**Two-post vehicle lift with a low floor plate**

**Who needs it**
- Independent garages and fleet workshops that service light trucks, vans and large cars.
- They need to walk and roll jacks under the vehicle, with nothing crossing overhead.

**Goals and targets**
- Lifts 6,000 kg spread evenly over four points. Proof load is 1.5 times that.
- Supports go under a 130 mm lifting point and rise to at least 1,650 mm.
- Truck frames: points 900 mm apart across, 1,300 to 2,200 mm along.
- Vans and large cars: points 1,400 mm across, 2,000 to 2,500 mm along.
- Lifting points on one vehicle may differ by 200 mm in height.
- Full rise within 90 s, 20 lifts a day for ten years.
- Both sides stay level when one is heavier.
- Load rests on a mechanical hold, in steps of 120 mm or less, from 700 mm support height upwards. One hand frees both sides with under 100 N.
- If the power or the supply to either side fails, the load sinks no faster than 0.2 m/s.
- Raised arms stay put under a 2.5 kN side push at the support. On the floor they swing freely.

**Constraints**
- Bay 4.2 m wide, ceiling 3.5 m.
- Drive lane at least 2.3 m wide with the arms swung away. Nothing in it stands above 65 mm, and vehicles drive over it.
- Delivered mass up to 1,250 kg.
- Fixed to the workshop slab with 3/4 inch anchors.
- 220 V, 60 Hz, single-phase supply on a 30 A breaker.
- Indoors, with oil, water and road salt.
- Vehicle lift standard ANSI/ALI ALCTV.

**Volume and making**
- 500 lifts a year.
- We are a steel fabricator with cutting, forming, welding, machining and coating. Outside suppliers cover castings, forgings, mouldings, heat treatment, plating, hydraulics and lifting gear.

The designer's answer:

**1. Loads: 16.7 kN a pad**
An even share of 6,000 kg is 14.7 kN a pad. Real vehicles are not even, so I size each pad for 16.7 kN, which rates the lift at 6,800 kg. A post then carries 33.4 kN, or about 36 kN with its carriage and arms. On a truck frame the pads stand 1.0 m in front of the chain that lifts the carriage, so the carriage also tips with 33 kN·m. That moment sizes the columns, sliders and anchors.

**2. Raising 1,745 mm under a 3.5 m ceiling**
- *Screws:* at about 30 % efficiency, 6,000 kg raised 1.52 m in 90 s takes 3.3 kW at the shaft. That is hard to start on a 30 A single-phase circuit.
- *A ram acting directly:* with 1.52 m of stroke its rod ends near 3.4 m before any fitting goes on top, and stands 1.5 m out of its barrel.
- *Chosen:* a ram in each column lifts a pulley. A leaf chain runs from the column's foot over it to the carriage, so 872.5 mm of stroke gives 1,745 mm of rise.

The price is double force: 2 × 36 = 72 kN a ram. An 85 mm bore (5,675 mm²) holds that at 12.7 MPa. A 70 mm bore would need 18.7 MPa before friction, too close to the 21 MPa relief setting. Two strokes take 9.9 litres from a 12 litre tank.

A 2 mm orifice in each cylinder base limits a burst hose. At 12.7 MPa the jet runs at about 137 m/s, which passes 0.43 l/s and lets the load sink at 0.15 m/s.

Left bare, the chain could draw fingers onto its pulley, so a sheet steel cover on each carriage stands in front of both. With the lift down, the chain meets the pulley at 1,340 mm and the cover ends at 1,600 mm. The pulley rises half as fast as the carriage, so it only sinks deeper behind the cover, and then behind the carriage's own front wall. The cover's sides end 6 mm from the column and stand nearly 100 mm beside the pulley, out of a finger's reach. Four screws free it for greasing the pulley and setting the ropes.

**3. Keeping two sides level without a beam**
Feeding one ram from the other's rod side would make the first carry both loads: 144 kN over 5,675 mm² is 25 MPa, above the relief setting. Instead, two 10 mm wire ropes tie the carriages together. Each rises from one carriage, turns over the column's top, crosses the floor and rises to the other. Whichever side leads pulls the other up. The top hangers are shaped for a rope that carries a whole side, 36 kN in each fall.

Ropes, hose and release wire share a 4 mm plate cover 52 mm high. Two ribs under it take the wheels.

**4. Columns and sliders**
Each column is one sheet of 8 mm S355 folded into a lipped channel, 220 × 340 mm. Building it from rolled channels would put long seams beside the slider track, where weld distortion matters most. Nominal bending is only 33 kN·m over 395 cm³, or 85 MPa, but the sliders bend the lips locally. I estimate 220 to 260 MPa there in the worst arm pose, still to be tested. Mild steel would need about 10 mm, which adds 80 kg to the pair.

The carriage runs on eight greased nylon sliders. Their centres are 775 mm apart in height, so the tipping load is 33.4 × 1.0 / 0.775 = 43 kN at each level. Two sliders share it over 150 × 20 mm each, at 7.2 MPa. Rollers would put the same force on a line of folded sheet.

**5. Arms that go under 130 mm**
A two-piece arm ending in the 120 × 80 tube would put the pad's top at 136.5 mm. A third tube, 100 × 50, brings it to 115 mm. The three tubes reach from 1,020 to 1,440 mm from the pivot.

Fully out, the middle tube is worst where it leaves the outer one: 16.7 kN × 640 mm over 60 cm³, measured through its stop slot, is 178 MPa against 355. The pivot takes 24 kN·m over 161 mm of height, or 149 kN at top and bottom. I estimate 370 MPa of bending in the 45 mm pin, hence 42CrMo4.

Adapters of 38, 76 and 152 mm stack to 266 mm for uneven lifting points.

**6. Arms locked in the air, free on the floor**
A sprung toothed block drops into a sector on each arm, in 7.2 degree steps. Over the last 18 mm of descent its bar meets the floor cover's end piece and lifts the block clear of the 15 mm sector. A 2.5 kN push at full reach is 3.6 kN·m. The sector's three M12 class 12.9 screws shear at 7.5 kN·m (3 × 84 mm² × 730 MPa × 41 mm).

**7. Height locks and the ceiling**
A sprung pawl reaches through each column's back into a ladder on the carriage, every 100 mm. Its shoulder seats on a plate, and its tip can only swing out by raising the load, so it cannot be pulled out by hand under load. One lever draws one pawl, and a wire under the floor cover draws the other.

The ladder stands 3,110 mm high at full rise. Locking from near the floor would need 400 mm more ladder and would hit the ceiling, so the first lock comes at a pad height of 639 mm.

**8. Making 500 a year**
No press tools pay at this volume.
- **Laser and press brake:** columns, carriage boxes, ladders, covers. Inside radii are 1.5 times the thickness in the 8 and 10 mm S355 channels.
- **Laser only:** bases, gussets, ears (the lower arm ears are then tapped), arm plates. Pivot holes have 0.5 mm of play.
- **Sawn tube:** arms, in stock sections that nest with play.
- **Welding in jigs, then powder coat:** threads and bores masked.
- **Turning:** pins, sheaves, pulleys, cylinder parts, adapters. Circlip grooves are standard.
- **Hardened:** pawl tips, sectors and lock blocks, with coarse teeth.
- **Coiled wire:** springs. **Milled nylon plate:** sliders. **Compression moulding:** pads and door guards.
- **Bought:** power unit, chain, swaged ropes, hoses, seals, spring pins, clips and screws.

**9. Assembly**
1. Weld and coat columns, carriages, top plates and arms.
2. Build the cylinders.
3. Fit the foot sheaves, stand each cylinder on its seat and connect it.
4. Lower in the carriage with its sliders, then add fork, pulley and chain.
5. Bolt on the top plates. Stand and anchor the posts.
6. Fit pawls, lever, wire and lock covers.
7. Hang the power unit, lay hoses and ropes, bolt down the floor cover.
8. Pin on the arms, then fit telescopes and pads.
9. Wire, fill and bleed. Set the chains, then the ropes, screw on the carriage covers and test under load.

**10. Check against the brief**

| Target | Verdict |
|---|---|
| 6,000 kg, even | To be tested. The rams have the force, but the stresses in columns and arm pins are estimates |
| 1.5 times proof load | To be tested. The middle tube reaches 235 MPa, but tube edges and pin-hole rims may bed in and leave a small set. By my estimate the column's lips reach 290 to 343 MPa of 355, and up to 390 at 1.5 times the 6,800 kg rating, so they must be worked out first and stiffened if that holds true |
| Support 130 / 1,650 mm | Met: 115 / 1,860 mm without adapters |
| Truck frames | Missed until the arms' teeth are finer: they reach 1,138 to 2,486 mm along, but a pad can end up to 84 mm beside its point (1,333 mm × sin 3.6°) |
| Vans, large cars | Missed for the same reason: 1,808 to 2,823 mm along, but up to 82 mm beside the point |
| 200 mm height difference | Met: 266 mm |
| Rise in 90 s | To be tested. 9.9 l at an estimated 17 MPa takes 1.9 kW, and pump losses of about 15 % use up the rest of the 2.2 kW motor, so pump and motor size are to be worked out |
| Ten years' duty | To be tested |
| Level sides | To be tested |
| Lock steps, first lock | Met: 100 mm, from 639 mm |
| Release under 100 N | To be tested. The springs ask 14 N at the grip, friction comes on top |
| Sinking speed | Met by calculation: 0.15 m/s |
| Arm side push | To be tested. The sector's screws hold twice the push; teeth and guide are not worked out here |
| Arms free on the floor | Met: the block lifts 3 mm clear |
| Bay 4.2 m, ceiling 3.5 m | Height met: 3,345 mm over the carriage covers. Width to be worked out with the larger base plates: 3,640 mm over the lever without them |
| Lane 2.3 m, 65 mm | Met: 2,601 mm, and 59 mm over the bolt heads |
| Wheels on the cover | To be tested, also with the small wheels of a jack |
| Mass 1,250 kg | To be worked out: 1.1 to 1.2 t, and the larger base plates come on top |
| 3/4 inch anchors | Missed: 25 mm holes fit, but the rear anchors' pull is too high until the larger base plate is worked out |
| 220 V, 30 A | To be tested at full load |
| Oil, water, road salt | To be tested. Welded frames are powder coated |
| Nothing overhead | Met: the two sides are linked across the floor |
| ANSI/ALI ALCTV | To be tested |

**Weak spots I accept**
- At 6,000 kg the heavier axle may carry 57 % at most.
- Small cars whose sill points lie closer than 1.8 m along are out of reach.
- The orifices slow the empty lift. I estimate 85 s to come down on warm oil and 140 s on cold.

**To change before release**
The model below doesn't have these three changes yet.
- The column stays open above the carriage cover. A hand pushed in over its edge and 260 mm down can still be caught between chain and pulley. That opening needs a guard that lets the carriage pass; its form is to be worked out.
- Rear anchors may pull 35 to 45 kN in the most extreme arm pose, so anchor and slab must be chosen for it, and the base plate tested at it. Few workshop slabs let a 3/4 inch anchor hold that safely, and using all 296 mm of bay behind the base plate would still leave 27 kN (45 × 438 / 734 mm). So the plate must become longer and wider and take more rear anchors; size and number are to be worked out, and it adds mass.
- An arm may need a nudge of up to 3.6 degrees before its teeth drop in, which moves the pad by 90 mm at full reach. That can put it beside its lifting point, so the teeth need half the pitch: 45 mm, less than the pad's radius of 62 mm. Such teeth stand only 3.6 mm apart and are no longer coarse, so their strength and their grip over 1 mm of play are to be worked out.

design.py (build123d, millimetres) builds the pieces and their assembly, and ends with product, the parts list, where each made piece names the folder of its shop programs. Its other words: bodies: what moves as one, the first standing still; joins: how the copies of a body hold; joints: a tree, each at 0 in the pose drawn; stops: copies that meet at the end of a range; couples: gears, screws, belts and cables; followers: pushed along until they touch; springs: their two ends; cables: drawn only; order: each copy with the way it comes from, and how far; show: about six seconds of the product at work; stands: false if it is held, hung or bolted down; mounted: what a wall, door or bench holds; carries: the load of its use; yearly: how many are made in a year; spec: the ratings, loads, sizes and flows of such a product. Part 1 of 3:

FILE: design.py
"""Two-post floor-plate vehicle lift, 6,800 kg: two cylinders, leaf chains, equalising ropes, one lock lever.

A post's own frame: origin on the floor in the middle of the column's open face, +x toward the vehicle.
Heights on carriages, arms and rams are those with the lift fully down.
"""
from math import acos, asin, atan2, cos, degrees, hypot, pi, radians, sin, tan

from build123d import *


SPAN, OVERALL = 2921, 3607  # between the columns, over the bases
TRAVEL, RISE, SWING = 1745, 130, 36
PAD_LOAD, RELIEF = 16700, 21  # N on a pad; MPa at which the relief valve opens

# Column and foot
BASE_T, BASE_W, BASE_NOSE, BASE_REAR = 20, 550, 120, (SPAN - OVERALL) / 2
ANCHOR_D, ANCHOR_EDGE, ANCHOR_X, ANCHOR_Y, ANCHOR_MID, ANCHOR_SLIT = 25, 25, 260, 500, 160, 4  # for 3/4 inch slab anchors
COL_D, COL_W, COL_T, COL_R, COL_TOP, FLANGE, LIP = 220, 340, 8, 12, 2770, 60, 40
NOTCH_Y, NOTCH_W, NOTCH_H = -55, 45, 30  # way in for the oil
GUSSET_T, GUSSET_TOP, GUSSET_HEEL = 8, 315, -325
COLLAR_Z, COLLAR_T, COLLAR_W = 1365, 10, 45
RACK_X, RACK_L, RACK_OUT, RACK_TOP, RACK_T = -160, 110, 250, 65, 4
FAR_RACK_X = -110  # a second rack on each post's far side holds the longer adapters
TOP_T, TOP_REAR, TOP_FRONT, TOP_BOLTS, TOP_BOLT_Z, TAB_T = 10, -130, 0, (-102, -42), 2742, 8
SPARE_Y = 110  # two spare holes in the column's back

# Floor cover, in plain plate
COVER_T, COVER_R, COVER_H, COVER_FLAT, COVER_SLOPE, COVER_START = 4, 5, 52, 108, 35, 150
END_START, END_STOP, COVER_BOLT_X, COVER_BOLT_Y = 55, 190, 170, 25
RIB_Y, RIB_T, RIB_START = 35, 3, 200  # two ribs take the wheels that cross the cover

CYL_X, BORE, BARREL_D, BARREL_L, ROD_D, ROD_L = -62, 85, 100, 985, 50, 1000
SEAT_Z, SEAT_T, SEAT_W, SEAT_REAR, SEAT_FRONT, CHEEK_T = 150, 25, 103, -150, -15, 16
SPIGOT_D, FOOT_H, PLUG_D, PLUG_H, DISH_D, DISH_H = 50, 30, BORE - 0.2, 10, 60, 2
PORT_D, PORT_PITCH, PORT_DRILL, PORT_DEEP, PORT_TAP, PORT_L, PORT_SEAL, OIL_WAY = 16.66, 1.337, 15.25, 55, 20, 12, 2, 7  # G3/8 port with a bonded seal
ORIFICE = 2  # if a hose bursts, it lets the rated load sink at 0.15 m/s at most
HOSE_Z, HOSE_TURN, BRANCH, NIPPLE_D, NIPPLE_THREAD = 36, 16, 20, 13.16, 11  # R1/4 into the fitting, G1/4 for the hose's 19 mm nut
FRONT_OUTLET, REAR_OUTLET = 80, 190  # long nipples bring the hose nuts out from under the seat and out of the column
WELD_BEVEL, LEAD_IN = (6, 4), (87.8, 5)  # half the V between barrel and base: deep, wide; the seal's 15 degree cone: diameter, length
PISTON_D, PISTON_H, SEAL_GROOVE, RING_GROOVE = BORE - 0.3, 55, (BORE - 10, 9, 18), (BORE - 5, 28, 43.2)  # grooves: diameter, from, to
ROD_THREAD, ROD_PITCH, ROD_STUD, ROD_RELIEF, ROD_TAP_L = 20, 2.5, 30, (16.4, 5), 39
CAP_THREAD, CAP_PITCH, CAP_THREAD_L, CAP_RELIEF, CAP_HEAD, CAP_BORE = 90, 2, 32, 5, 20, 50.1
CAP_THREAD_START, WIPER_GROOVE, WIPER_MOUTH, VENT_R, VENT_D = 2 - CAP_THREAD_L, (58, 11, 16), 55, 37, 5.5
BREATHER_PITCH, BREATHER_L, BREATHER_TAP = 1, 8, 13  # M8x1 taper plug to DIN 906: it comes tight flush, so that the carriage's lugs pass
KEY_D, KEY_DEEP, PISTON_KEY_R, CAP_KEY_R = 6, 6, 25, 40  # holes for a pin spanner
BARREL_Z = SEAT_Z + SEAT_T + FOOT_H
PISTON_Z, CAP_Z = BARREL_Z + PLUG_H, BARREL_Z + BARREL_L
CAP_NOSE = CAP_Z - PISTON_Z - PISTON_H - TRAVEL / 2  # the piston meets it at full stroke
ROD_Z = PISTON_Z + PISTON_H - ROD_STUD

# Fork and BL846 leaf chain
SOCKET_D, SOCKET_H, SOCKET_DEEP, SOCKET_FLANGE, FORK_T, FORK_GAP, FORK_H = 70, 50, 25, 15, 12, 64, 75
CHAIN_R, CHAIN_H, CHAIN_W, CHAIN_PIN, CHAIN_LUG_X, CHAIN_LUG_Z, BARREL_ROOM = 68, 24, 48, 9.5, 10, 255, 6
CHAIN_STUD, CHAIN_STUD_BELOW, CASTLE_H, SPLIT_UP, COMB_H = 20, 28, 22, 9, 55  # M20 anchors; the fixed one is drawn tight onto its shoulder
CHAIN_PITCH, CHAIN_LINKS, CHAIN_ADJUSTER_BELOW = 25.4, 91, 80  # an odd count, so that both ends fit the same comb
COMB_SLOT, COMB_PITCH = 8.5, 16.6  # for the two pairs of leaves of a BL846 inner link (ISO 4347, 4 x 6 lacing)
CHAIN_PIN_Z = SEAT_T + COMB_H - CHAIN_H / 2
PULLEY_W, TREAD_W, PULLEY_PIN, PULLEY_BUSH = 62, CHAIN_W + 2, 35, 41
GREASE_WAY, GREASE_HOLE, GREASE_TAP, GREASE_GROOVE, PIN_FLAT, KEEPER = 5, 4, 10, (PULLEY_PIN + 2, -2, 2), 19, (30, 10, 6)
SOCKET_Z = ROD_Z + ROD_L - SOCKET_DEEP
PULLEY_Z = SOCKET_Z + SOCKET_H + FORK_H
# The carriage's anchor is the chain's adjuster, with a nut on each side of its lug; whole pitches leave its shoulder this far over the lug.
# It is set through the carriage's open bottom, on a high lock with the chain slack: the upper nut is run by hand, and a socket draws the lower one tight.
CHAIN_SET = 2 * (PULLEY_Z - CHAIN_PIN_Z) - SEAT_Z - CHAIN_LUG_Z + pi * CHAIN_R - CHAIN_LINKS * CHAIN_PITCH

# Equalising ropes
ROPE_D, ROPE_X, ROPE_R, SHEAVE_D, SHEAVE_W, SHEAVE_PIN, SHEAVE_BUSH = 10, -110, 60, 130, 16, 25, 30
LOW_SHEAVE_Z, TOP_SHEAVE_Z, HANGER_T, SHOULDER, HANGER_NECK = 87, 2695, 8, (65, 35), (130, 14)  # shoulder's depth inside, outside; neck from, deep
SHEAVE_STACK, SHEAVE_WASHER = SHEAVE_W + 1 + 2 * HANGER_T, 4
ROPE_LUG_Z, ROPE_LUG_T, ROPE_LUG_EDGE, ROPE_HOLE = 795, 20, 13, (ROPE_X, -ROPE_R)  # for the fixed end; the lug ends with its nuts, so that the fork passes
ADJUSTER_AT, ADJUSTER_LUG = (CYL_X, -71), (32, 40)  # square bar, its length; the nuts stand over the carriage's rim, where spanners reach them through the column's open face with the carriage cover off
STUD_D, NUT_H, SWAGE_L, STUD_OUT, TAKE_UP = 16, 14.8, 80, 40, 70  # M16 rope ends; fully taken up, the adjuster still clears the top plate
ADJUSTER_NECK = ADJUSTER_LUG[1] + TAKE_UP - ROPE_LUG_T  # how much longer it is than the fixed end

# Carriage
CAR_FRONT, CAR_SEAM, CAR_REAR, CAR_W, CAR_T, CAR_R, CAR_Z, CAR_TOP = 50, -88, -156, 200, 10, 15, 55, 905
ADJUSTER_LUG_Y = CAR_T - (CAR_W - ADJUSTER_LUG[0]) / 2
BACK_T, BACK_R, LADDER_Z = 8, 12, 58
LADDER_W, LADDER_D, LADDER_TOP, RUNG_PITCH, RUNGS, WINDOW = 120, 44, 1365, 100, 12, (40, 65)
SLIDER_W, SLIDER_T, SLIDER_H, SLIDER_BACK, SLIDER_EDGE, SLIDER_PLAY = 40, 30, 150, 15, 10, 1.5  # each lies loose in this play, and has 2 a side across the column
HOLDER_T, HOLDER_H, SLIDER_GROOVE, SPACER = 20, SLIDER_H + 20, 20.4, (90, 30, 90)
SLIDER_Y, SLIDER_Z, SPACER_Z = (COL_W - FLANGE) / 2, (110, 885), (115, CAR_TOP - SPACER[2] / 2)
PLATE_T, LOWER_Z, UPPER_Z, PLATE_REAR, PLATE_HEEL, PLATE_W, WEB_T, KNEE_Y, KNEE_T = 20, 70, 280, 25, 5, 400, 15, 70, 10
GUARD_W, GUARD_H, GUARD_T, GUARD_Z, GUARD_SCREWS, RIB_PITCH = 300, 396, 15, 570, (120, 140), 20
SCREW_SEAT, SLEEVE_D, SLEEVE_H, SLEEVE_HOLE = 8, 10, 7, 9.7  # screws in rubber tighten on a sleeve
HATCH_W, HATCH_BACK, HATCH_FOOT, HATCH_TOP, HATCH_T, HATCH_Z, HATCH_SCREWS = 260, 6, 775, 1600, 2, 830, (134, 70)  # the hatch's cover also guards the chain; it passes in front of column and top plate

# Arms, measured from the pivot with the telescope pushed in
PIVOT_X, PIVOT_Y, ARM_PIN, ARM_Z, ARM_ROOT, END_T = 85, 140, 45, 72, 115, 15
TUBE_R, TUBE_WALL, MOUTH = 16, 8, 30  # the mouths are sawn at a slant; the tubes nest with 4 of play both ways, and slide greased
OUTER, MIDDLE, INNER = (140, 100, TUBE_WALL, ARM_ROOT, 771, MOUTH), (120, 80, TUBE_WALL, 230, 845, MOUTH), (100, 50, TUBE_WALL, 455, 1055, 0)  # wide, high, wall, from, to, slant
MIDDLE_DROP, INNER_DROP = ((big[1] - small[1]) / 2 - TUBE_WALL - 0.5 for big, small in ((OUTER, MIDDLE), (MIDDLE, INNER)))  # each lies on the floor of the next
MIDDLE_TRAVEL, INNER_TRAVEL, MIDDLE_OUT, INNER_OUT = 280, 140, 195, 15
MIDDLE_STOP, INNER_STOP, STOP_D, SLOT_W, PAD_X = 735, 795, 8, 12, 1020
STRIP_W, STRIP_T, STRIP_END, TAIL_PAD = 60, 10, 812, (50, MIDDLE[0] - 2 * TUBE_R, 1.5)
HORN_W, HORN_R, HORN_ANGLE = 24, 62, 115
STRAP_W, STRAP_T, STRAP_R, STRAP_KNEE, STRAP_FOOT, STRAP_END, EAR_W, DOUBLER_W = 90, 15, 45, 128, 436, 583, 120, 110
BAND, BAND_X = (45, 120, 12), (777, 845)  # a band under each mouth keeps it from spreading
TOE_D, TOE_R, TOE_OUT, TOE_FROM, TOE_TO = 12, 20, 95, 310, 740
PIPE_D, PIPE_WALL, PIPE_HOLE = 48, 8, 48.3
STEM_D, STEM_L, ADAPTER_D, ADAPTER_BORE, NECK_D, NECK_BEVEL = 35.5, 30, 55, (36, 32), 30, 5
ADAPTER_H, MEDIUM_H, TALL_H = 38, 76, 152  # they stack
PAD_D, PAD_T, DISC_T = 125, 14, 12
ARM_PLAY = 4  # between the strap and the upper arm plate, both welded and coated
EAR_Z, STRAP_Z = LOWER_Z + PLATE_T, UPPER_Z - ARM_PLAY - STRAP_T  # the lower ear and the bar guide lie on the lower arm plate
TUBE_BOTTOM, TUBE_TOP = ARM_Z - OUTER[1] / 2, ARM_Z + OUTER[1] / 2

# Arm restraints
SECTOR_T, SECTOR_R, SECTOR_SCREW, SECTOR_SCREW_R, BLOCK_T = 15, 52, 12, 41, 15
TOOTH_TIP, TOOTH_ROOT, TOOTH_STEP, TOOTH_PLAY, ROOF, SECTOR_TEETH, BLOCK_TEETH = 60, 55, 7.2, 1, 3.5, 30, 8
BAR_Y, BAR_D, BAR_LIFT, BAR_ROOM, BAR_TOP, CROSS_PIN, PUNCH_HOLE = 48, 25, 18, 24, 305, 5, 7
COIL_D, COIL_WIRE, COIL_FREE, BLOCK_BORE, BLOCK_PLAY = 32, 2, 200, BAR_D + 0.2, 0.3
BLOCK_HALF, BLOCK_BACK, BLOCK_REACH = PIVOT_X - CAR_FRONT - BLOCK_PLAY, WEB_T / 2 - BAR_Y + BLOCK_PLAY, PIVOT_Y - BAR_Y
WELD_RELIEF, BAR_GUIDE_BACK, BAR_GUIDE_EDGE = 10, WEB_T / 2 - BAR_Y, 22  # block and guide clear the web's fillets; the guide leaves room for its own beside the ear
EYE_TAP, AXLE_TAP, LEVER_TAP, PULLER_TAP = 20, 16, 28, 25  # depths of blind tapped holes
BAR_Z, BLOCK_Z = COVER_H - COVER_T - BAR_LIFT, EAR_Z + PLATE_T
COIL_L, CROSS_PIN_Z = UPPER_Z - BLOCK_Z - BLOCK_T, (BLOCK_Z + BLOCK_T / 2, LOWER_Z - BAR_ROOM - CROSS_PIN / 2)  # one pin holds the block, one stops the lift

# Height locks
LOCK_X, LOCK_Z, LOCK_OPEN, LOCK_W, LOCK_T, LOCK_EAR_T, PAWL_T, PAWL_PIN, PAWL_PLAY = -265, 1700, 24, 135, 15, 15, 25, 20, 2
PAWL_TIP, PAWL_SEAT, PAWL_BACK, PAWL_SLOT, PAWL_ARM = (71, 82), 38, -20, (28, 70), 50
LEVER_AT, LEVER_ANGLE, LEVER_D, LEVER_L, LEVER_THREAD, GRIP_L = (-25, -85), 30, 16, 170, 20, 100
TORSION_WIRE, TORSION_R, TORSION_PITCH, TORSION_TURN, TORSION_LEGS, TORSION_HOOK = 2.5, 14.5, 3, 1470, (45, 35), (5, 26)
ARBOR = (24, 20)  # the pawl pin's neck, which carries the spring
GUIDE_R, GUIDE_D, GUIDE_W, GUIDE_GROOVE, GUIDE_AXLE, GUIDE_BORE, GUIDE_LOW_Z, GUIDE_LUG_T = 20, 46, 9, 3, 8, 8.2, 45, 10
WIRE_D, WIRE_LOOP = 2, 6  # the wire is looped round an M10 stud
HOOD_W, HOOD_D, HOOD_H, HOOD_T, HOOD_Z, HOOD_FLANGE, HOOD_SCREWS = 175, 95, 250, 1.5, 1730, 20, (197, 190)
LOCK_FACE, GUIDE_X, WIRE_Y = -COL_D - LOCK_T - LOCK_X, -COL_D - LOCK_T / 2, LOCK_W / 2 + 5
GUIDES = [(side, LOCK_Z + side * PAWL_ARM - WIRE_LOOP - GUIDE_R) for side in (1, -1)]  # power side pulls above the pivot, offside below

# Power unit
UNIT_X, UNIT_Y, UNIT_Z, BRACKET_L, BRACKET_H, BRACKET_D, BRACKET_T = -125, -310, 1505, 165, 165, 35, 4
UNIT_BOLTS, RING_T, MOTOR_FOOT_T, BLOCK_MID, HANDLE_AT = (132, 90), 6, 8, 1385, (-30, -82)
UNIT_FACE, EARTH_AT = -COL_W / 2 - BRACKET_D, (-60, 21, -BRACKET_H / 2)

# Pins: diameter, length up to the circlip, head; DIN 471 grooves: diameter, width
END_PLAY, ARM_END_PLAY = 1, 2.5  # under the circlips, for the scatter of rolled plate
PINS = {"arm": (ARM_PIN, UPPER_Z + PLATE_T - LOWER_Z + ARM_END_PLAY, 55, 8), "pulley": (PULLEY_PIN, FORK_GAP + 2 * FORK_T + END_PLAY, 50, KEEPER[2]),
        "sheave": (SHEAVE_PIN, SHEAVE_STACK + SHEAVE_WASHER + END_PLAY, 32, 4), "pawl": (PAWL_PIN, ARBOR[1] + PAWL_T + PAWL_PLAY + 2 * LOCK_EAR_T + END_PLAY, 32, 4)}
GROOVES, PIN_END, PIN_PLAY, HOLE_PLAY, PRESS = {20: (19, 1.3), 25: (23.9, 1.3), 35: (33, 1.6), 45: (42.5, 1.85)}, 6, 0.08, 0.5, 0.07

# Middle lines of the folded pieces
def both_sides(*half):
    return [*half, *((a, -b) for a, b in reversed(half))]


def ridge(top, flat, floor):
    """The roof line of a floor cover as (height, y), with its edges on floor."""
    mid, edge = top - COVER_T / 2, floor + COVER_T / 2 * cos(radians(COVER_SLOPE))
    return both_sides((edge, flat / 2 + (mid - edge) / tan(radians(COVER_SLOPE))), (mid, flat / 2))


LIP_Y, SIDE_Y = COL_W / 2 - FLANGE + COL_T / 2, (COL_W - COL_T) / 2
COLUMN_LINE = both_sides((-LIP, LIP_Y), (-COL_T / 2, LIP_Y), (-COL_T / 2, SIDE_Y), (COL_T / 2 - COL_D, SIDE_Y))
CAR_LINE, CAR_BACK_LINE = (both_sides((CAR_SEAM, (CAR_W - t) / 2), (web - t / 2, (CAR_W - t) / 2)) for web, t in ((CAR_FRONT, CAR_T), (CAR_REAR, BACK_T)))
LADDER_LINE = both_sides((0, (LADDER_W - BACK_T) / 2), (BACK_T / 2 - LADDER_D, (LADDER_W - BACK_T) / 2))
HOOD_LINE = both_sides((-HOOD_T / 2, HOOD_W / 2 + HOOD_FLANGE), (-HOOD_T / 2, (HOOD_W - HOOD_T) / 2), (HOOD_T / 2 - HOOD_D, (HOOD_W - HOOD_T) / 2))
HATCH_LINE = both_sides((HATCH_BACK, (HATCH_W - HATCH_T) / 2), (CAR_FRONT + HATCH_T / 2, (HATCH_W - HATCH_T) / 2))
BRACKET_LINE = both_sides((BRACKET_D, (BRACKET_H - BRACKET_T) / 2), (BRACKET_T / 2, (BRACKET_H - BRACKET_T) / 2))
RACK_LINE = [(COL_W / 2 + GUSSET_T, RACK_TOP - RACK_T / 2), (RACK_OUT - RACK_T / 2, RACK_TOP - RACK_T / 2), (RACK_OUT - RACK_T / 2, BASE_T)]
STRAP_HIGH, STRAP_LOW = STRAP_Z + STRAP_T / 2, TUBE_TOP + STRAP_T / 2
STRAP_LINE = [(-STRAP_W / 2, STRAP_HIGH), (STRAP_KNEE, STRAP_HIGH), (STRAP_FOOT, STRAP_LOW), (STRAP_END, STRAP_LOW)]
COVER_LINE = ridge(COVER_H, COVER_FLAT, 0)
END_LINE = ridge(COVER_H - COVER_T, COVER_FLAT - 2 * COVER_T * tan(radians(COVER_SLOPE / 2)), BASE_T)
RACK_HOLES = [(x * (ADAPTER_D + 1) / 2, RACK_LINE[0][0] + ADAPTER_D / 2 + 2, RACK_TOP) for x in (-1, 1)]
CUT, UP = Mode.SUBTRACT, (Align.CENTER, Align.CENTER, Align.MIN)


def polar(r, angle):
    return r * cos(radians(angle)), r * sin(radians(angle))


def outline(*points):
    Polygon(*points, align=None)


def span(x0, x1, y0, y1, mode=Mode.ADD):
    with Locations(((x0 + x1) / 2, (y0 + y1) / 2)):
        Rectangle(x1 - x0, y1 - y0, mode=mode)


def holes(d, *places):
    with Locations(*places):
        Circle(d / 2, mode=CUT)


def barrel(d, z0, z1, mode=Mode.ADD, on=Plane.XY):
    with Locations(on.offset(z0)):
        Cylinder(d / 2, z1 - z0, align=UP, mode=mode)


def block(x0, x1, y0, y1, z0, z1, mode=Mode.ADD):
    with Locations(((x0 + x1) / 2, (y0 + y1) / 2, z0)):
        Box(x1 - x0, y1 - y0, z1 - z0, align=UP, mode=mode)


def drill(d, depth, at, along=(0, 0, -1)):
    """A hole with the drill's 118 degree point."""
    mouth = Plane(at, z_dir=along)
    barrel(d, -2, depth, CUT, mouth)
    with Locations(mouth.offset(depth)):
        Cone(d / 2, 0, 0.3 * d, align=UP, mode=CUT)


def rims(part, *ends):
    """The outer edges of a round piece's ends: 0 the lower, -1 the upper."""
    return [part.edges().filter_by(GeomType.CIRCLE).group_by(Axis.Z)[end].sort_by(SortBy.RADIUS)[-1] for end in ends]


def fold(line, thickness, radius):
    """The section of a sheet folded along its middle line."""
    with BuildSketch() as section:
        with BuildLine():
            FilletPolyline(*line, radius=radius + thickness / 2)
        trace(line_width=thickness)
    return section.sketch

# The column and what is welded to it
def make_base_plate():
    rear_row = BASE_REAR + 2 * ANCHOR_EDGE
    with BuildPart() as plate:
        with BuildSketch():
            outline(*both_sides((BASE_REAR, BASE_W / 2), (-12, BASE_W / 2), (BASE_NOSE, 190), (BASE_NOSE, 130), (BASE_NOSE - 18, 130)))
            side_rows, rear = both_sides((rear_row, ANCHOR_Y / 2), (rear_row + ANCHOR_X, ANCHOR_Y / 2)), both_sides((BASE_REAR + ANCHOR_EDGE, ANCHOR_MID / 2))
            holes(ANCHOR_D, *side_rows, *rear)
            with Locations(*[(x, y / ANCHOR_Y * BASE_W) for x, y in side_rows]):  # the cut runs in from the edge to each hole
                Rectangle(ANCHOR_SLIT, 2 * ANCHOR_EDGE, mode=CUT)
            with Locations(*[(BASE_REAR, y) for _, y in rear]):
                Rectangle(2 * ANCHOR_EDGE, ANCHOR_SLIT, mode=CUT)
        extrude(amount=BASE_T)
    return plate.part

def make_column():
    with BuildPart() as column:
        with BuildSketch(Plane.XY.offset(BASE_T)):
            add(fold(COLUMN_LINE, COL_T, COL_R))
        extrude(amount=COL_TOP - BASE_T)
        with BuildSketch(Plane.YZ.offset(-COL_D)):
            span(NOTCH_Y - NOTCH_W / 2, NOTCH_Y + NOTCH_W / 2, BASE_T, BASE_T + NOTCH_H)
            with Locations((0, LOCK_Z + PAWL_SEAT + PAWL_SLOT[1] / 2)):  # wider than the lock plate's slot, which is the pawl's seat
                Rectangle(PAWL_SLOT[0] + 4, PAWL_SLOT[1] + 4)
            with Locations(*[(side * WIRE_Y, z) for side, z in GUIDES]):
                Rectangle(GUIDE_W + 4, GUIDE_D + 4)
            with Locations((SPARE_Y, TOP_BOLT_Z), (-SPARE_Y, TOP_BOLT_Z)):
                Circle(13 / 2)
            with Locations((0, HOOD_Z)), GridLocations(*HOOD_SCREWS, 2, 2):
                Circle(6 / 2)
        extrude(amount=COL_T, mode=CUT)
        with BuildSketch(Plane.XZ):
            with Locations(*[(x, TOP_BOLT_Z) for x in TOP_BOLTS]):
                Circle(13 / 2)
        extrude(amount=COL_W, both=True, mode=CUT)
    return column.part


def make_foot_gusset():
    with BuildPart() as gusset:
        with BuildSketch():
            outline((GUSSET_HEEL, BASE_T), (-30, BASE_T), (-30, GUSSET_TOP), (8 - COL_D, GUSSET_TOP))
        extrude(amount=GUSSET_T)
    return gusset.part


def make_collar():
    side, rear = COL_W / 2, -COL_D - COLLAR_W
    with BuildPart() as collar:
        with BuildSketch() as plan:
            outline(*both_sides((rear, side + COLLAR_W - 18), (rear + 18, side + COLLAR_W), (-15, side + 8), (-15, side), (-COL_D, side)))
            fillet(plan.vertices().filter_by_position(Axis.X, -COL_D, -COL_D), COL_R + COL_T)
        extrude(amount=COLLAR_T)
    return collar.part


def make_adapter_rack():
    with BuildPart() as rack:
        with BuildSketch(Plane.YZ):
            add(fold(RACK_LINE, RACK_T, RACK_T))
        extrude(amount=RACK_L / 2, both=True)
        with Locations(*RACK_HOLES):
            Hole((STEM_D + HOLE_PLAY) / 2, RACK_T)
    return rack.part


def make_unit_bracket():
    with BuildPart() as bracket:
        with BuildSketch(Plane.YZ):
            add(fold(BRACKET_LINE, BRACKET_T, BRACKET_T))
        extrude(amount=BRACKET_L / 2, both=True)
        with Locations(Plane.XZ), GridLocations(*UNIT_BOLTS, 2, 2):
            Hole(9 / 2, BRACKET_T)
        with Locations(EARTH_AT):
            Hole(6.6 / 2, BRACKET_T)
    return bracket.part


def make_seat_cheek():  # carries the cylinder's seat and a sheave
    with BuildPart() as cheek:
        with BuildSketch():
            span(SEAT_REAR, SEAT_FRONT + 5, BASE_T, SEAT_Z)
            holes(SHEAVE_PIN, (ROPE_X + ROPE_R, LOW_SHEAVE_Z))
        extrude(amount=CHEEK_T)
    return cheek.part


def make_cylinder_seat():  # also holds the chain's fixed end
    with BuildPart() as seat:
        with BuildSketch():
            span(SEAT_REAR, SEAT_FRONT, -SEAT_W / 2, SEAT_W / 2)
            holes(SPIGOT_D + HOLE_PLAY, (CYL_X, 0))
            holes(CHAIN_STUD + 1, (CYL_X - CHAIN_R, 0))
        extrude(amount=SEAT_T)
        barrel(8, CYL_X, SEAT_FRONT, CUT, Plane.YZ.shift_origin((0, 0, SEAT_T / 2)))
    return seat.part


def make_guide_lug():
    with BuildPart() as lug:
        with BuildSketch():
            span(-15, 15, BASE_T, GUIDE_LOW_Z + 10)
            holes(6, (0, GUIDE_LOW_Z))
        extrude(amount=GUIDE_LUG_T)
    return lug.part


def make_end_cover():
    with BuildPart() as cover:
        with BuildSketch(Plane.ZY.offset(-END_STOP)):
            add(fold(END_LINE, COVER_T, COVER_R))
        extrude(amount=END_STOP - END_START)
        with Locations((COVER_BOLT_X, 0, COVER_H - COVER_T)), GridLocations(0, 2 * COVER_BOLT_Y, 1, 2):
            Hole(10.5 / 2, COVER_T)
    return cover.part


def make_floor_cover():
    with BuildPart() as cover:
        with BuildSketch(Plane.ZY):
            add(fold(COVER_LINE, COVER_T, COVER_R))
        extrude(amount=SPAN / 2 - COVER_START, both=True)
        with Locations((0, 0, COVER_H)), GridLocations(SPAN - 2 * COVER_BOLT_X, 2 * COVER_BOLT_Y, 2, 2):
            Hole(11 / 2, COVER_T)
    return cover.part


def make_cover_rib():
    with BuildPart() as rib:
        with BuildSketch():
            span(RIB_START - SPAN / 2, SPAN / 2 - RIB_START, 0, COVER_H - COVER_T)
        extrude(amount=RIB_T)
    return rib.part


def make_top_plate():
    with BuildPart() as plate:
        with BuildSketch():
            span(TOP_REAR, TOP_FRONT, -COL_W / 2, COL_W / 2)
        extrude(amount=TOP_T)
    return plate.part


def make_top_tab():
    with BuildPart() as tab:
        with BuildSketch():
            span(TOP_REAR, TOP_BOLTS[1] + 20, TOP_BOLT_Z - 22, COL_TOP)
            holes(13, *[(x, TOP_BOLT_Z) for x in TOP_BOLTS])
        extrude(amount=TAB_T)
    return tab.part


def hanger(necked):  # plain cheeks, given shoulders from tab to tab so that a rope can hold one side's whole load
    top, tab = COL_TOP - TOP_SHEAVE_Z, COL_W / 2 - COL_T - TAB_T
    with BuildPart() as web:
        with BuildSketch() as side:
            outline(*[(y, z) for z, y in both_sides((top, tab), (top - SHOULDER[1], tab), (top - SHOULDER[0], 50), (-40, 50))])
            if necked:  # clears the top bolts' nuts
                span(HANGER_NECK[0], tab, 0, top - HANGER_NECK[1], CUT)
                span(-tab, -HANGER_NECK[0], 0, top - HANGER_NECK[1], CUT)
            fillet(side.vertices().filter_by_position(Axis.X, -50, 50), 10)
            holes(SHEAVE_PIN + HOLE_PLAY, (0, 0))
        extrude(amount=HANGER_T)
    return web.part


def make_sheave_hanger():
    return hanger(necked=True)


def make_rear_hanger():
    return hanger(necked=False)


# Turned pins, bushes and wheels
def headed_pin(kind):
    """The head stands on z = 0, the shank points down and ends in a circlip groove."""
    d, grip, head_d, head_h = PINS[kind]
    groove_d, groove_w = GROOVES[d]
    with BuildPart() as pin:
        barrel(head_d, 0, head_h)
        barrel(d - PIN_PLAY, -grip - PIN_END, 0)
        chamfer(rims(pin, 0, -1), 1)
        barrel(d, -grip - groove_w, -grip, CUT)
        barrel(groove_d, -grip - groove_w, -grip)
        if kind == "arm":  # tapped for a puller
            drill(12, PULLER_TAP, (0, 0, head_h))
        if kind == "pawl":
            barrel(ARBOR[0], -ARBOR[1], 0)
        if kind == "pulley":  # a flat for the keeper; grease comes out at the side, where the pin is not loaded
            middle = -FORK_T - FORK_GAP / 2
            block(-head_d, head_d, PIN_FLAT, head_d, 0, head_h, CUT)
            drill(GREASE_WAY, head_h - middle + GREASE_HOLE, (0, 0, head_h))
            barrel(6, head_h - GREASE_TAP, head_h, CUT)
            barrel(GREASE_HOLE, 0, d, CUT, Plane.YZ.shift_origin((0, 0, middle)))
    return pin.part


def make_arm_pin():
    return headed_pin("arm")


def make_pulley_pin():
    return headed_pin("pulley")


def make_sheave_pin():
    return headed_pin("sheave")


def make_pawl_pin():
    return headed_pin("pawl")


def bush(bore, seat, width):
    with BuildPart() as sleeve:
        barrel(seat + PRESS, -width / 2, width / 2)
        chamfer(rims(sleeve, 0, -1), 0.5)
        Hole((bore + PRESS) / 2)  # closes to size as it is pressed in
    return sleeve.part


def make_sheave_bush():  # oiled from the side
    return bush(SHEAVE_PIN, SHEAVE_BUSH, SHEAVE_W)


def make_pulley_bush():
    with BuildPart() as sleeve:
        add(bush(PULLEY_PIN, PULLEY_BUSH, PULLEY_W))
        barrel(*GREASE_GROOVE, CUT)
    return sleeve.part


def make_sheave():
    with BuildPart() as sheave:
        with BuildSketch(Plane.XZ):
            span(SHEAVE_BUSH / 2, SHEAVE_D / 2, -SHEAVE_W / 2, SHEAVE_W / 2)
            with Locations((ROPE_R + 0.5 + ROPE_D / 2, 0)):
                SlotCenterToCenter(ROPE_D, ROPE_D + 1, mode=CUT)
        revolve(axis=Axis.Z)
        chamfer(rims(sheave, 0, -1), 0.5)
    return sheave.part


def flanged_wheel(d, width, tread_d, tread_w, bore):
    with BuildPart() as wheel:
        with BuildSketch(Plane.XZ):
            span(bore / 2, d / 2, -width / 2, width / 2)
            span(tread_d / 2, d / 2, -tread_w / 2, tread_w / 2, CUT)
        revolve(axis=Axis.Z)
        chamfer(rims(wheel, 0, -1), 0.5)
    return wheel.part


def make_chain_pulley():
    return flanged_wheel(2 * CHAIN_R, PULLEY_W, 2 * CHAIN_R - CHAIN_H, TREAD_W, PULLEY_BUSH)


def make_guide_pulley():
    return flanged_wheel(GUIDE_D, GUIDE_W, 2 * GUIDE_R - WIRE_D, GUIDE_GROOVE, GUIDE_BORE)


# Cylinder and fork
def make_cylinder_base():
    shoulder, top, (deep, wide) = SEAT_T + FOOT_H, PISTON_Z - SEAT_Z, WELD_BEVEL
    with BuildPart() as base:
        barrel(SPIGOT_D, 0, SEAT_T)
        barrel(BARREL_D, SEAT_T, shoulder - wide)
        with Locations((0, 0, shoulder - wide)):
            Cone(BARREL_D / 2, BARREL_D / 2 - deep, wide, align=UP)
        barrel(PLUG_D, shoulder, top)
        chamfer(rims(base, 0, -1), 1)
        barrel(DISH_D, top - DISH_H, top, CUT)  # lets the oil under the piston
        drill(PORT_DRILL, PORT_DEEP, (0, 0, 0), (0, 0, 1))
        barrel(PORT_D, 0, PORT_TAP, CUT)
        Hole(ORIFICE / 2)
    return base.part


def make_barrel():
    floor, (deep, wide) = BARREL_L - CAP_THREAD_L, WELD_BEVEL
    with BuildPart() as tube:
        Cone(BARREL_D / 2 - deep, BARREL_D / 2, wide, align=UP)
        barrel(BARREL_D, wide, BARREL_L)
        Hole(BORE / 2)
        barrel(CAP_THREAD, floor, BARREL_L, CUT)
        barrel(CAP_THREAD + 0.4, floor, floor + CAP_RELIEF, CUT)
        with Locations((0, 0, floor - LEAD_IN[1])):
            Cone(BORE / 2, LEAD_IN[0] / 2, LEAD_IN[1], align=UP, mode=CUT)
    return tube.part


def make_piston():
    with BuildPart() as piston:
        barrel(PISTON_D, 0, PISTON_H)
        chamfer(rims(piston, 0, -1), 1)
        for d, z0, z1 in (SEAL_GROOVE, RING_GROOVE):
            barrel(BORE, z0, z1, CUT)
            barrel(d, z0, z1)
        drill(ROD_THREAD, ROD_TAP_L, (0, 0, PISTON_H))
        for x in (PISTON_KEY_R, -PISTON_KEY_R):
            drill(KEY_D, KEY_DEEP, (x, 0, 0), (0, 0, 1))
    return piston.part


def make_piston_rod():
    with BuildPart() as rod:
        barrel(ROD_THREAD, 0, ROD_STUD - ROD_RELIEF[1])
        barrel(ROD_RELIEF[0], 0, ROD_STUD)
        barrel(ROD_D, ROD_STUD, ROD_L)
        chamfer(rims(rod, 0, -1), 2)
    return rod.part


def make_head_cap():
    with BuildPart() as cap:
        barrel(PLUG_D, -CAP_NOSE, 0)
        barrel(CAP_THREAD, CAP_THREAD_START, -CAP_RELIEF)
        barrel(BARREL_D, 0, CAP_HEAD)
        chamfer(rims(cap, 0, -1), 1)
        Hole(CAP_BORE / 2)
        barrel(*WIPER_GROOVE, CUT)
        barrel(WIPER_MOUTH, WIPER_GROOVE[2], CAP_HEAD, CUT)  # room for the wiper's lip
        drill(VENT_D, CAP_NOSE + CAP_HEAD / 2, (0, VENT_R, -CAP_NOSE), (0, 0, 1))  # vents the air above the piston
        drill(8, BREATHER_TAP, (0, BARREL_D / 2, CAP_HEAD / 2), (0, -1, 0))
        for x in (CAP_KEY_R, -CAP_KEY_R):
            drill(KEY_D, KEY_DEEP, (x, 0, CAP_HEAD))
    return cap.part


def make_fork_socket():
    with BuildPart() as socket:
        barrel(SOCKET_D, 0, SOCKET_H)
        barrel(BARREL_D, SOCKET_H - SOCKET_FLANGE, SOCKET_H)
        chamfer(rims(socket, 0, -1), 1)
        barrel(CAP_BORE, 0, SOCKET_DEEP, CUT)
        barrel(8, 0, SOCKET_D, CUT, Plane.YZ.shift_origin((0, 0, SOCKET_DEEP / 2)))
    return socket.part


def make_fork_cheek():
    with BuildPart() as cheek:
        with BuildSketch():
            Circle(30)
            outline((-20, -FORK_H), (20, -FORK_H), (30, 0), (-30, 0))
            holes(PULLEY_PIN + HOLE_PLAY, (0, 0))
        extrude(amount=FORK_T)
    return cheek.part


def make_pin_keeper():  # keeps the pulley pin from turning
    with BuildPart() as keeper:
        Box(*KEEPER)
    return keeper.part


# Carriage
def make_carriage_body():
    with BuildPart() as body:
        with BuildSketch(Plane.XY.offset(CAR_Z)):
            add(fold(CAR_LINE, CAR_T, CAR_R))
        extrude(amount=CAR_TOP - CAR_Z)
        with BuildSketch(Plane.YZ.offset(CAR_FRONT)):
            with Locations((0, HATCH_Z)):
                RectangleRounded(110, 90, 10)  # level with the rope adjuster's hexagon
                with GridLocations(*HATCH_SCREWS, 2, 2):
                    Circle(6 / 2)
            with Locations((0, GUARD_Z)), GridLocations(*GUARD_SCREWS, 2, 3):
                Circle(8 / 2)
            with Locations((BAR_Y, CROSS_PIN_Z[0]), (-BAR_Y, CROSS_PIN_Z[0])):  # the lock blocks' pins are punched out through these
                Circle(PUNCH_HOLE / 2)
        extrude(amount=-CAR_T, mode=CUT)
    return body.part


def make_carriage_back():
    with BuildPart() as back:
        with BuildSketch(Plane.XY.offset(CAR_Z)):
            add(fold(CAR_BACK_LINE, BACK_T, BACK_R))
        extrude(amount=CAR_TOP - CAR_Z)
    return back.part


def make_ladder():
    with BuildPart() as ladder:
        with BuildSketch():
            add(fold(LADDER_LINE, BACK_T, BACK_R))
        extrude(amount=LADDER_TOP - LADDER_Z)
        with BuildSketch(Plane.YZ.offset(-LADDER_D)):
            with Locations(*[(0, (n + 1) * RUNG_PITCH - WINDOW[1] / 2) for n in range(RUNGS)]):
                RectangleRounded(*WINDOW, 4)
        extrude(amount=BACK_T, mode=CUT)
    return ladder.part


def make_slider_spacer():
    with BuildPart() as spacer:
        Box(*SPACER)
    return spacer.part


def make_slider_holder():
    reach = COL_D / 2 - COL_T - SLIDER_PLAY - SLIDER_BACK
    with BuildPart() as holder:
        with BuildSketch():
            Rectangle(2 * (reach + 10), HOLDER_H)
            with GridLocations(2 * (reach + 10), 0, 2, 1):
                Rectangle(20, SLIDER_H + 0.4, mode=CUT)
        extrude(amount=HOLDER_T)
    return holder.part


def make_slider():  # cast nylon; runs greased
    with BuildPart() as slider:
        Box(SLIDER_H, SLIDER_W, SLIDER_T, align=UP)
        chamfer(slider.edges().filter_by(Axis.X).group_by(Axis.Z)[0], SLIDER_EDGE)
        with Locations((0, 0, SLIDER_BACK)):
            Box(SLIDER_H, SLIDER_GROOVE, SLIDER_T, align=UP, mode=CUT)
    return slider.part

def arm_plate(lobe):
    """A plate that wraps the carriage's front and takes both arm pins; lobe: how far it swells round them."""
    front = 2 * PIVOT_X - PLATE_REAR
    with BuildPart() as plate:
        with BuildSketch() as plan:
            span(PLATE_REAR, front + lobe, -PLATE_W / 2, PLATE_W / 2)
            fillet(plan.vertices().group_by(Axis.X)[-1], 55)
            fillet(plan.vertices().group_by(Axis.X)[0], 30)
            if lobe:
                outline_of_bay = both_sides((front + lobe, 110), (front - 8, 65))
                Polygon(*outline_of_bay, align=None, mode=CUT)
                fillet(plan.vertices().filter_by_position(Axis.Y, -110, 110), 35)
            span(PLATE_HEEL, PLATE_REAR, -CAR_W / 2 - PLATE_T, CAR_W / 2 + PLATE_T)  # heels, welded along the carriage's sides
            with Locations((CAR_FRONT - CAR_W / 2, 0)):
                RectangleRounded(CAR_W, CAR_W, CAR_R + CAR_T, mode=CUT)
            holes(ARM_PIN + HOLE_PLAY, *both_sides((PIVOT_X, PIVOT_Y)))
            holes(BAR_D + HOLE_PLAY, *both_sides((PIVOT_X, BAR_Y)))
        extrude(amount=PLATE_T)
    return plate.part


def make_upper_arm_plate():
    return arm_plate(15)


def make_lower_arm_plate():
    return arm_plate(0)


def make_carriage_web():
    with BuildPart() as web:
        with BuildSketch():
            span(CAR_FRONT, CAR_FRONT + 80, LOWER_Z + PLATE_T, UPPER_Z)
        extrude(amount=WEB_T)
    return web.part


def make_carriage_gusset():
    with BuildPart() as gusset:
        with BuildSketch():
            outline((0, 0), (75, 0), (75, 4), (4, 70), (0, 70))
        extrude(amount=KNEE_T)
    return gusset.part

def make_chain_lug():
    with BuildPart() as lug:
        with BuildSketch() as plan:
            span(-16, CAR_FRONT - CAR_T, CAR_T - CAR_W / 2, CAR_W / 2 - CAR_T)
            fillet(plan.vertices().group_by(Axis.X)[-1], CAR_R)
            holes(BARREL_D + 2 * BARREL_ROOM, (CYL_X, 0))
            holes(CHAIN_STUD + 1, (CHAIN_LUG_X, 0))
        extrude(amount=SEAT_T)
    return lug.part


def make_carriage_brace():  # backs the wall behind the lower arm plate
    front, side = CAR_FRONT - CAR_T, CAR_W / 2 - CAR_T
    with BuildPart() as brace:
        with BuildSketch() as plan:
            outline(*both_sides((front, side), (0, side), (0, side - 8), (22, side - 20)))
            fillet(plan.vertices().group_by(Axis.X)[-1], CAR_R)
        extrude(amount=PLATE_T)
    return brace.part


def make_rope_lug():  # takes a rope's fixed end
    side, front, edge = BACK_T - CAR_W / 2, ROPE_X + ROPE_LUG_EDGE, ROPE_LUG_EDGE - ROPE_R
    with BuildPart() as lug:
        with BuildSketch() as plan:
            outline((CAR_REAR, side), (front + 6, side), (front, edge - 8), (front - 8, edge), (CAR_REAR, edge + 12))
            fillet(plan.vertices().group_by(Axis.X)[0].sort_by(Axis.Y)[0], BACK_R)
            holes(STUD_D + 1, ROPE_HOLE)
        extrude(amount=ROPE_LUG_T)
    return lug.part


def make_adjuster_lug():  # on the carriage's side wall, flush with its rim, with 7 mm fillets down both sides and underneath
    square, high = ADJUSTER_LUG
    with BuildPart() as lug:
        with BuildSketch():
            Rectangle(square, square)
            holes(STUD_D + 1, (0, ADJUSTER_AT[1] - ADJUSTER_LUG_Y))
        extrude(amount=-high)
    return lug.part


def make_door_guard():
    with BuildPart() as guard:
        Box(GUARD_W, GUARD_H, GUARD_T, align=UP)
        with BuildSketch(Plane.XY.offset(GUARD_T)):
            with Locations(Rot(Z=45)), GridLocations(RIB_PITCH, 0, 24, 1):
                Rectangle(8, 2 * GUARD_H)
        extrude(amount=-5, mode=CUT)
        with BuildSketch():
            with GridLocations(0, 165, 1, 2):
                SlotOverall(80, 10)
        extrude(amount=GUARD_T, mode=CUT)
        with Locations((0, 0, GUARD_T)), GridLocations(*GUARD_SCREWS, 2, 3):
            CounterBoreHole(SLEEVE_HOLE / 2, 18 / 2, GUARD_T - SCREW_SEAT)
    return guard.part


def make_carriage_cover():  # closes the hatch and stands in front of the chain and its pulley
    with BuildPart() as cover:
        with BuildSketch(Plane.XY.offset(HATCH_FOOT)):
            add(fold(HATCH_LINE, HATCH_T, HATCH_T))
        extrude(amount=HATCH_TOP - HATCH_FOOT)
        with Locations(Plane.YZ.offset(CAR_FRONT + HATCH_T)), Locations((0, HATCH_Z)), GridLocations(*HATCH_SCREWS, 2, 2):
            Hole(6.6 / 2, HATCH_T)
    return cover.part


# Arms
def arm_tube(wide, high, wall, start, end, slant):
    with BuildPart() as tube:
        with BuildSketch(Plane.YZ.offset(start)):
            RectangleRounded(wide, high, TUBE_R)
            RectangleRounded(wide - 2 * wall, high - 2 * wall, TUBE_R - wall, mode=CUT)
        extrude(amount=end - start + high)
        split(bisect_by=Plane((end, 0, 0), z_dir=(cos(radians(slant)), 0, sin(radians(slant)))), keep=Keep.BOTTOM)
    return tube.part


def make_outer_arm():
    with BuildPart() as arm:
        add(arm_tube(*OUTER))
        with Locations((MIDDLE_STOP, 0, -OUTER[1] / 2)):
            Cylinder(STOP_D / 2, OUTER[2], align=UP, mode=CUT)
    return arm.part


def make_middle_arm():
    with BuildPart() as arm:
        add(arm_tube(*MIDDLE))
        with BuildSketch():  # the stop screw runs in this slot
            with Locations((MIDDLE_STOP - MIDDLE_TRAVEL / 2, 0)):
                SlotOverall(MIDDLE_TRAVEL + STOP_D, SLOT_W)
        extrude(amount=-MIDDLE[1], mode=CUT)
        with Locations((INNER_STOP, 0, MIDDLE[1] / 2)):
            Hole(STOP_D / 2, MIDDLE[2])
    return arm.part


def make_inner_arm():
    with BuildPart() as arm:
        add(arm_tube(*INNER))
        with Locations((PAD_X, 0)):
            Hole(PIPE_HOLE / 2)
    return arm.part


def make_arm_strip():  # stiffens the inner arm and fills the middle one; the stop screw runs in its slot
    with BuildPart() as strip:
        with BuildSketch():
            span(INNER[3], STRIP_END, -STRIP_W / 2, STRIP_W / 2)
            with Locations((INNER_STOP - INNER_TRAVEL / 2, 0)):
                SlotOverall(INNER_TRAVEL + STOP_D, SLOT_W, mode=CUT)
        extrude(amount=STRIP_T)
    return strip.part


def make_tail_pad():  # bears on the outer tube's roof, so that the loaded arm droops less
    with BuildPart() as pad:
        with BuildSketch():
            Rectangle(*TAIL_PAD[:2], align=(Align.MIN, Align.CENTER))
        extrude(amount=TAIL_PAD[2])
    return pad.part


def make_mouth_band():
    with BuildPart() as band:
        Box(*BAND)
    return band.part


def make_arm_end_plate():
    with BuildPart() as plate:
        with BuildSketch():
            half = OUTER[0] / 2
            outline((-half, TUBE_BOTTOM), (half, TUBE_BOTTOM), (half, TUBE_TOP + 20), (DOUBLER_W / 2, STRAP_Z), (-DOUBLER_W / 2, STRAP_Z), (-half, TUBE_TOP + 20))
        extrude(amount=END_T)
    return plate.part


def make_arm_strap():
    with BuildPart() as strap:
        with BuildSketch(Plane.XZ):
            add(fold(STRAP_LINE, STRAP_T, STRAP_R))
        extrude(amount=STRAP_W / 2, both=True)
        with BuildSketch():
            SlotCenterPoint(((STRAP_END - STRAP_W / 2) / 2, 0), (0, 0), STRAP_W)
            holes(ARM_PIN + HOLE_PLAY, (0, 0))
        extrude(amount=UPPER_Z, mode=Mode.INTERSECT)
    return strap.part


def make_arm_rib():
    with BuildPart() as rib:
        with BuildSketch() as side:
            span(ARM_ROOT, ARM_ROOT + 45, TUBE_TOP, STRAP_Z)
            add(fold(STRAP_LINE, STRAP_T, STRAP_R), mode=CUT)
        extrude(side.faces().sort_by(SortBy.AREA)[-1], amount=END_T)
    return rib.part


SECTOR_SCREWS = [polar(SECTOR_SCREW_R, angle) for angle in (60, 180, 300)]


def arm_ear(wide):
    Circle(wide / 2)
    span(0, ARM_ROOT - END_T, -wide / 2, wide / 2)
    holes(ARM_PIN + HOLE_PLAY, (0, 0))


def make_lower_ear():
    with BuildPart() as ear:
        with BuildSketch():
            arm_ear(EAR_W)
            holes(SECTOR_SCREW, *SECTOR_SCREWS)
        extrude(amount=PLATE_T)
    return ear.part


def make_upper_ear():
    with BuildPart() as ear:
        with BuildSketch():
            with Locations(polar(HORN_R / 2, HORN_ANGLE)):  # meets the carriage before the arm reaches slab anchor or power unit
                SlotCenterToCenter(HORN_R, HORN_W, rotation=HORN_ANGLE)
            arm_ear(DOUBLER_W)
        extrude(amount=STRAP_T)
    return ear.part


def make_toe_guard():
    with BuildPart() as guard:
        with BuildLine() as path:
            FilletPolyline((TOE_FROM, 0), (TOE_FROM, TOE_OUT), (TOE_TO, TOE_OUT), (TOE_TO, 0), radius=TOE_R)
        with BuildSketch(Plane((TOE_FROM, 0, 0), z_dir=(0, 1, 0))):
            Circle(TOE_D / 2)
        sweep(path=path.line)
    return guard.part


def make_pad_socket():
    with BuildPart() as socket:
        Cylinder(PIPE_D / 2, INNER[1])
        Hole(ADAPTER_BORE[0] / 2)
    return socket.part


def adapter(height):
    with BuildPart() as post:
        barrel(STEM_D, -STEM_L, 0)
        barrel(ADAPTER_D, 0, height)
        chamfer(rims(post, 0, -1), 1)
        barrel(ADAPTER_BORE[0], height - ADAPTER_BORE[1], height, CUT)
    return post.part


def make_adapter():
    return adapter(ADAPTER_H)


def make_medium_adapter():
    return adapter(MEDIUM_H)


def make_tall_adapter():
    return adapter(TALL_H)


def make_pad_stem():
    with BuildPart() as stem:
        barrel(STEM_D, -STEM_L, 0)
        barrel(NECK_D, 0, DISC_T)
        chamfer(rims(stem, 0), 1)
        chamfer(rims(stem, -1), NECK_BEVEL)  # the groove for the disc's weld
        drill(8, EYE_TAP, (0, 0, DISC_T))
    return stem.part


def make_pad_disc():
    with BuildPart() as disc:
        barrel(PAD_D, 0, DISC_T)
        Hole((NECK_D + 0.3) / 2)
    return disc.part


def make_rubber_pad():
    with BuildPart() as pad:
        barrel(PAD_D, 0, PAD_T)
        fillet(rims(pad, -1), 2)
        with BuildSketch(Plane.XY.offset(PAD_T)):
            for radius in (48, 28):
                Circle(radius)
                Circle(radius - 4, mode=CUT)
            with PolarLocations(46, 12):
                Rectangle(40, 4)
        extrude(amount=-3, mode=CUT)
        with Locations((0, 0, PAD_T)):
            CounterBoreHole(SLEEVE_HOLE / 2, 18 / 2, PAD_T - SCREW_SEAT)
    return pad.part


# Arm restraints
def pitches(middle, count):
    return [middle + (n - (count - 1) / 2) * TOOTH_STEP for n in range(count)]


SECTOR_GAPS, BLOCK_GAPS = pitches(180, SECTOR_TEETH + 1), pitches(270, BLOCK_TEETH + 1)


def teeth(angles, play=0, fuller=0):
    """V teeth round the arm pin, standing further out by play and wider by fuller of a pitch a side."""
    flanks = ((-0.38 - fuller, TOOTH_ROOT), (-0.1 - fuller, TOOTH_TIP), (0.1 + fuller, TOOTH_TIP), (0.38 + fuller, TOOTH_ROOT))
    return [polar(r + play, angle + part * TOOTH_STEP) for angle in angles for part, r in flanks]


def roof_groove():
    """A V groove along +x from a tooth gap's root; two of them point the end of the tooth between, so that it finds its gap."""
    with BuildPart() as groove:
        with BuildSketch(Plane.YZ) as vee:
            outline((0, -ROOF), (ROOF + 1, 1), (0, 1))
        revolve(axis=Axis.Z, revolution_arc=180)
        extrude(vee.sketch + mirror(vee.sketch, Plane.XZ, mode=Mode.PRIVATE), amount=2 * (TOOTH_TIP - TOOTH_ROOT), dir=(1, 0, 0))
    return groove.part


def make_sector():
    groove = roof_groove()
    with BuildPart() as sector:
        with BuildSketch():
            outline(*teeth(pitches(180, SECTOR_TEETH)), (0, 0))
            Circle(SECTOR_R)
            holes(ARM_PIN + HOLE_PLAY, (0, 0))
            holes(SECTOR_SCREW + HOLE_PLAY, *SECTOR_SCREWS)
        extrude(amount=SECTOR_T)
        with Locations(*[Rot(Z=angle) * Pos(TOOTH_ROOT, 0, SECTOR_T) for angle in SECTOR_GAPS]):
            add(groove, mode=CUT)
    return sector.part


def make_lock_block():  # its back slides on the carriage's web and its side on the wall, which keep it square to the sector
    groove, front = roof_groove(), [(x, y + BLOCK_REACH) for x, y in teeth(BLOCK_GAPS, TOOTH_PLAY, 0.02)[2:-2]]
    with BuildPart() as lock:
        with BuildSketch() as plan:
            outline((-BLOCK_HALF, BLOCK_BACK), (BLOCK_HALF, BLOCK_BACK), (BLOCK_HALF, front[0][1]), *front[::-1], (-BLOCK_HALF, front[0][1]))
            chamfer(plan.vertices().group_by(Axis.Y)[0], WELD_RELIEF)  # both corners, so that it fits either side of the web
            holes(BLOCK_BORE, (0, 0))
        extrude(amount=BLOCK_T)
        with Locations(*[Pos(0, BLOCK_REACH) * Rot(Z=angle) * Pos(TOOTH_TIP + TOOTH_PLAY, 0) * Rot(Y=180) for angle in BLOCK_GAPS]):
            add(groove, mode=CUT)
        barrel(CROSS_PIN, -BLOCK_HALF, BLOCK_HALF, CUT, Plane.YZ.shift_origin((0, 0, BLOCK_T / 2)))
    return lock.part


def make_bar_guide():  # holds the lock bar close under its block
    with BuildPart() as guide:
        with BuildSketch() as plan:
            span(CAR_FRONT - PIVOT_X, PIVOT_X - CAR_FRONT, BAR_GUIDE_BACK, BAR_GUIDE_EDGE)
            chamfer(plan.vertices().group_by(Axis.Y)[0], WELD_RELIEF)
            holes(BAR_D + HOLE_PLAY, (0, 0))
        extrude(amount=PLATE_T)
        with BuildSketch(Plane.YZ):  # clears the fillet at the web's foot
            outline((BAR_GUIDE_BACK, 0), (BAR_GUIDE_BACK + WELD_RELIEF, 0), (BAR_GUIDE_BACK, WELD_RELIEF))
        extrude(amount=PIVOT_X - CAR_FRONT, both=True, mode=CUT)
    return guide.part


def make_lock_bar():
    with BuildPart() as bar:
        barrel(BAR_D, BAR_Z, BAR_TOP)
        chamfer(rims(bar, 0, -1), 1)
        drill(8, EYE_TAP, (0, 0, BAR_TOP))
        for z in CROSS_PIN_Z:
            barrel(CROSS_PIN, -BAR_D, BAR_D, CUT, Plane.YZ.shift_origin((0, 0, z)))
    return bar.part


def make_restraint_spring():
    with BuildPart() as spring:
        barrel(COIL_D, 0, COIL_L)
        Hole(COIL_D / 2 - COIL_WIRE)
    return spring.part


# Height locks, drawn about the pawl's pivot
LEVER = Plane((*LEVER_AT, PAWL_T / 2), z_dir=(*polar(1, 270 - LEVER_ANGLE), 0))


def make_lock_plate():
    with BuildPart() as plate:
        with BuildSketch():
            span(-LOCK_W / 2, LOCK_W / 2, -90, 135)
            span(-PAWL_SLOT[0] / 2, PAWL_SLOT[0] / 2, PAWL_SEAT, PAWL_SEAT + PAWL_SLOT[1], CUT)
        extrude(amount=LOCK_T)
        for side, z in GUIDES:
            drill(6, AXLE_TAP, (side * LOCK_W / 2, z - LOCK_Z, LOCK_T / 2), (-side, 0, 0))
    return plate.part
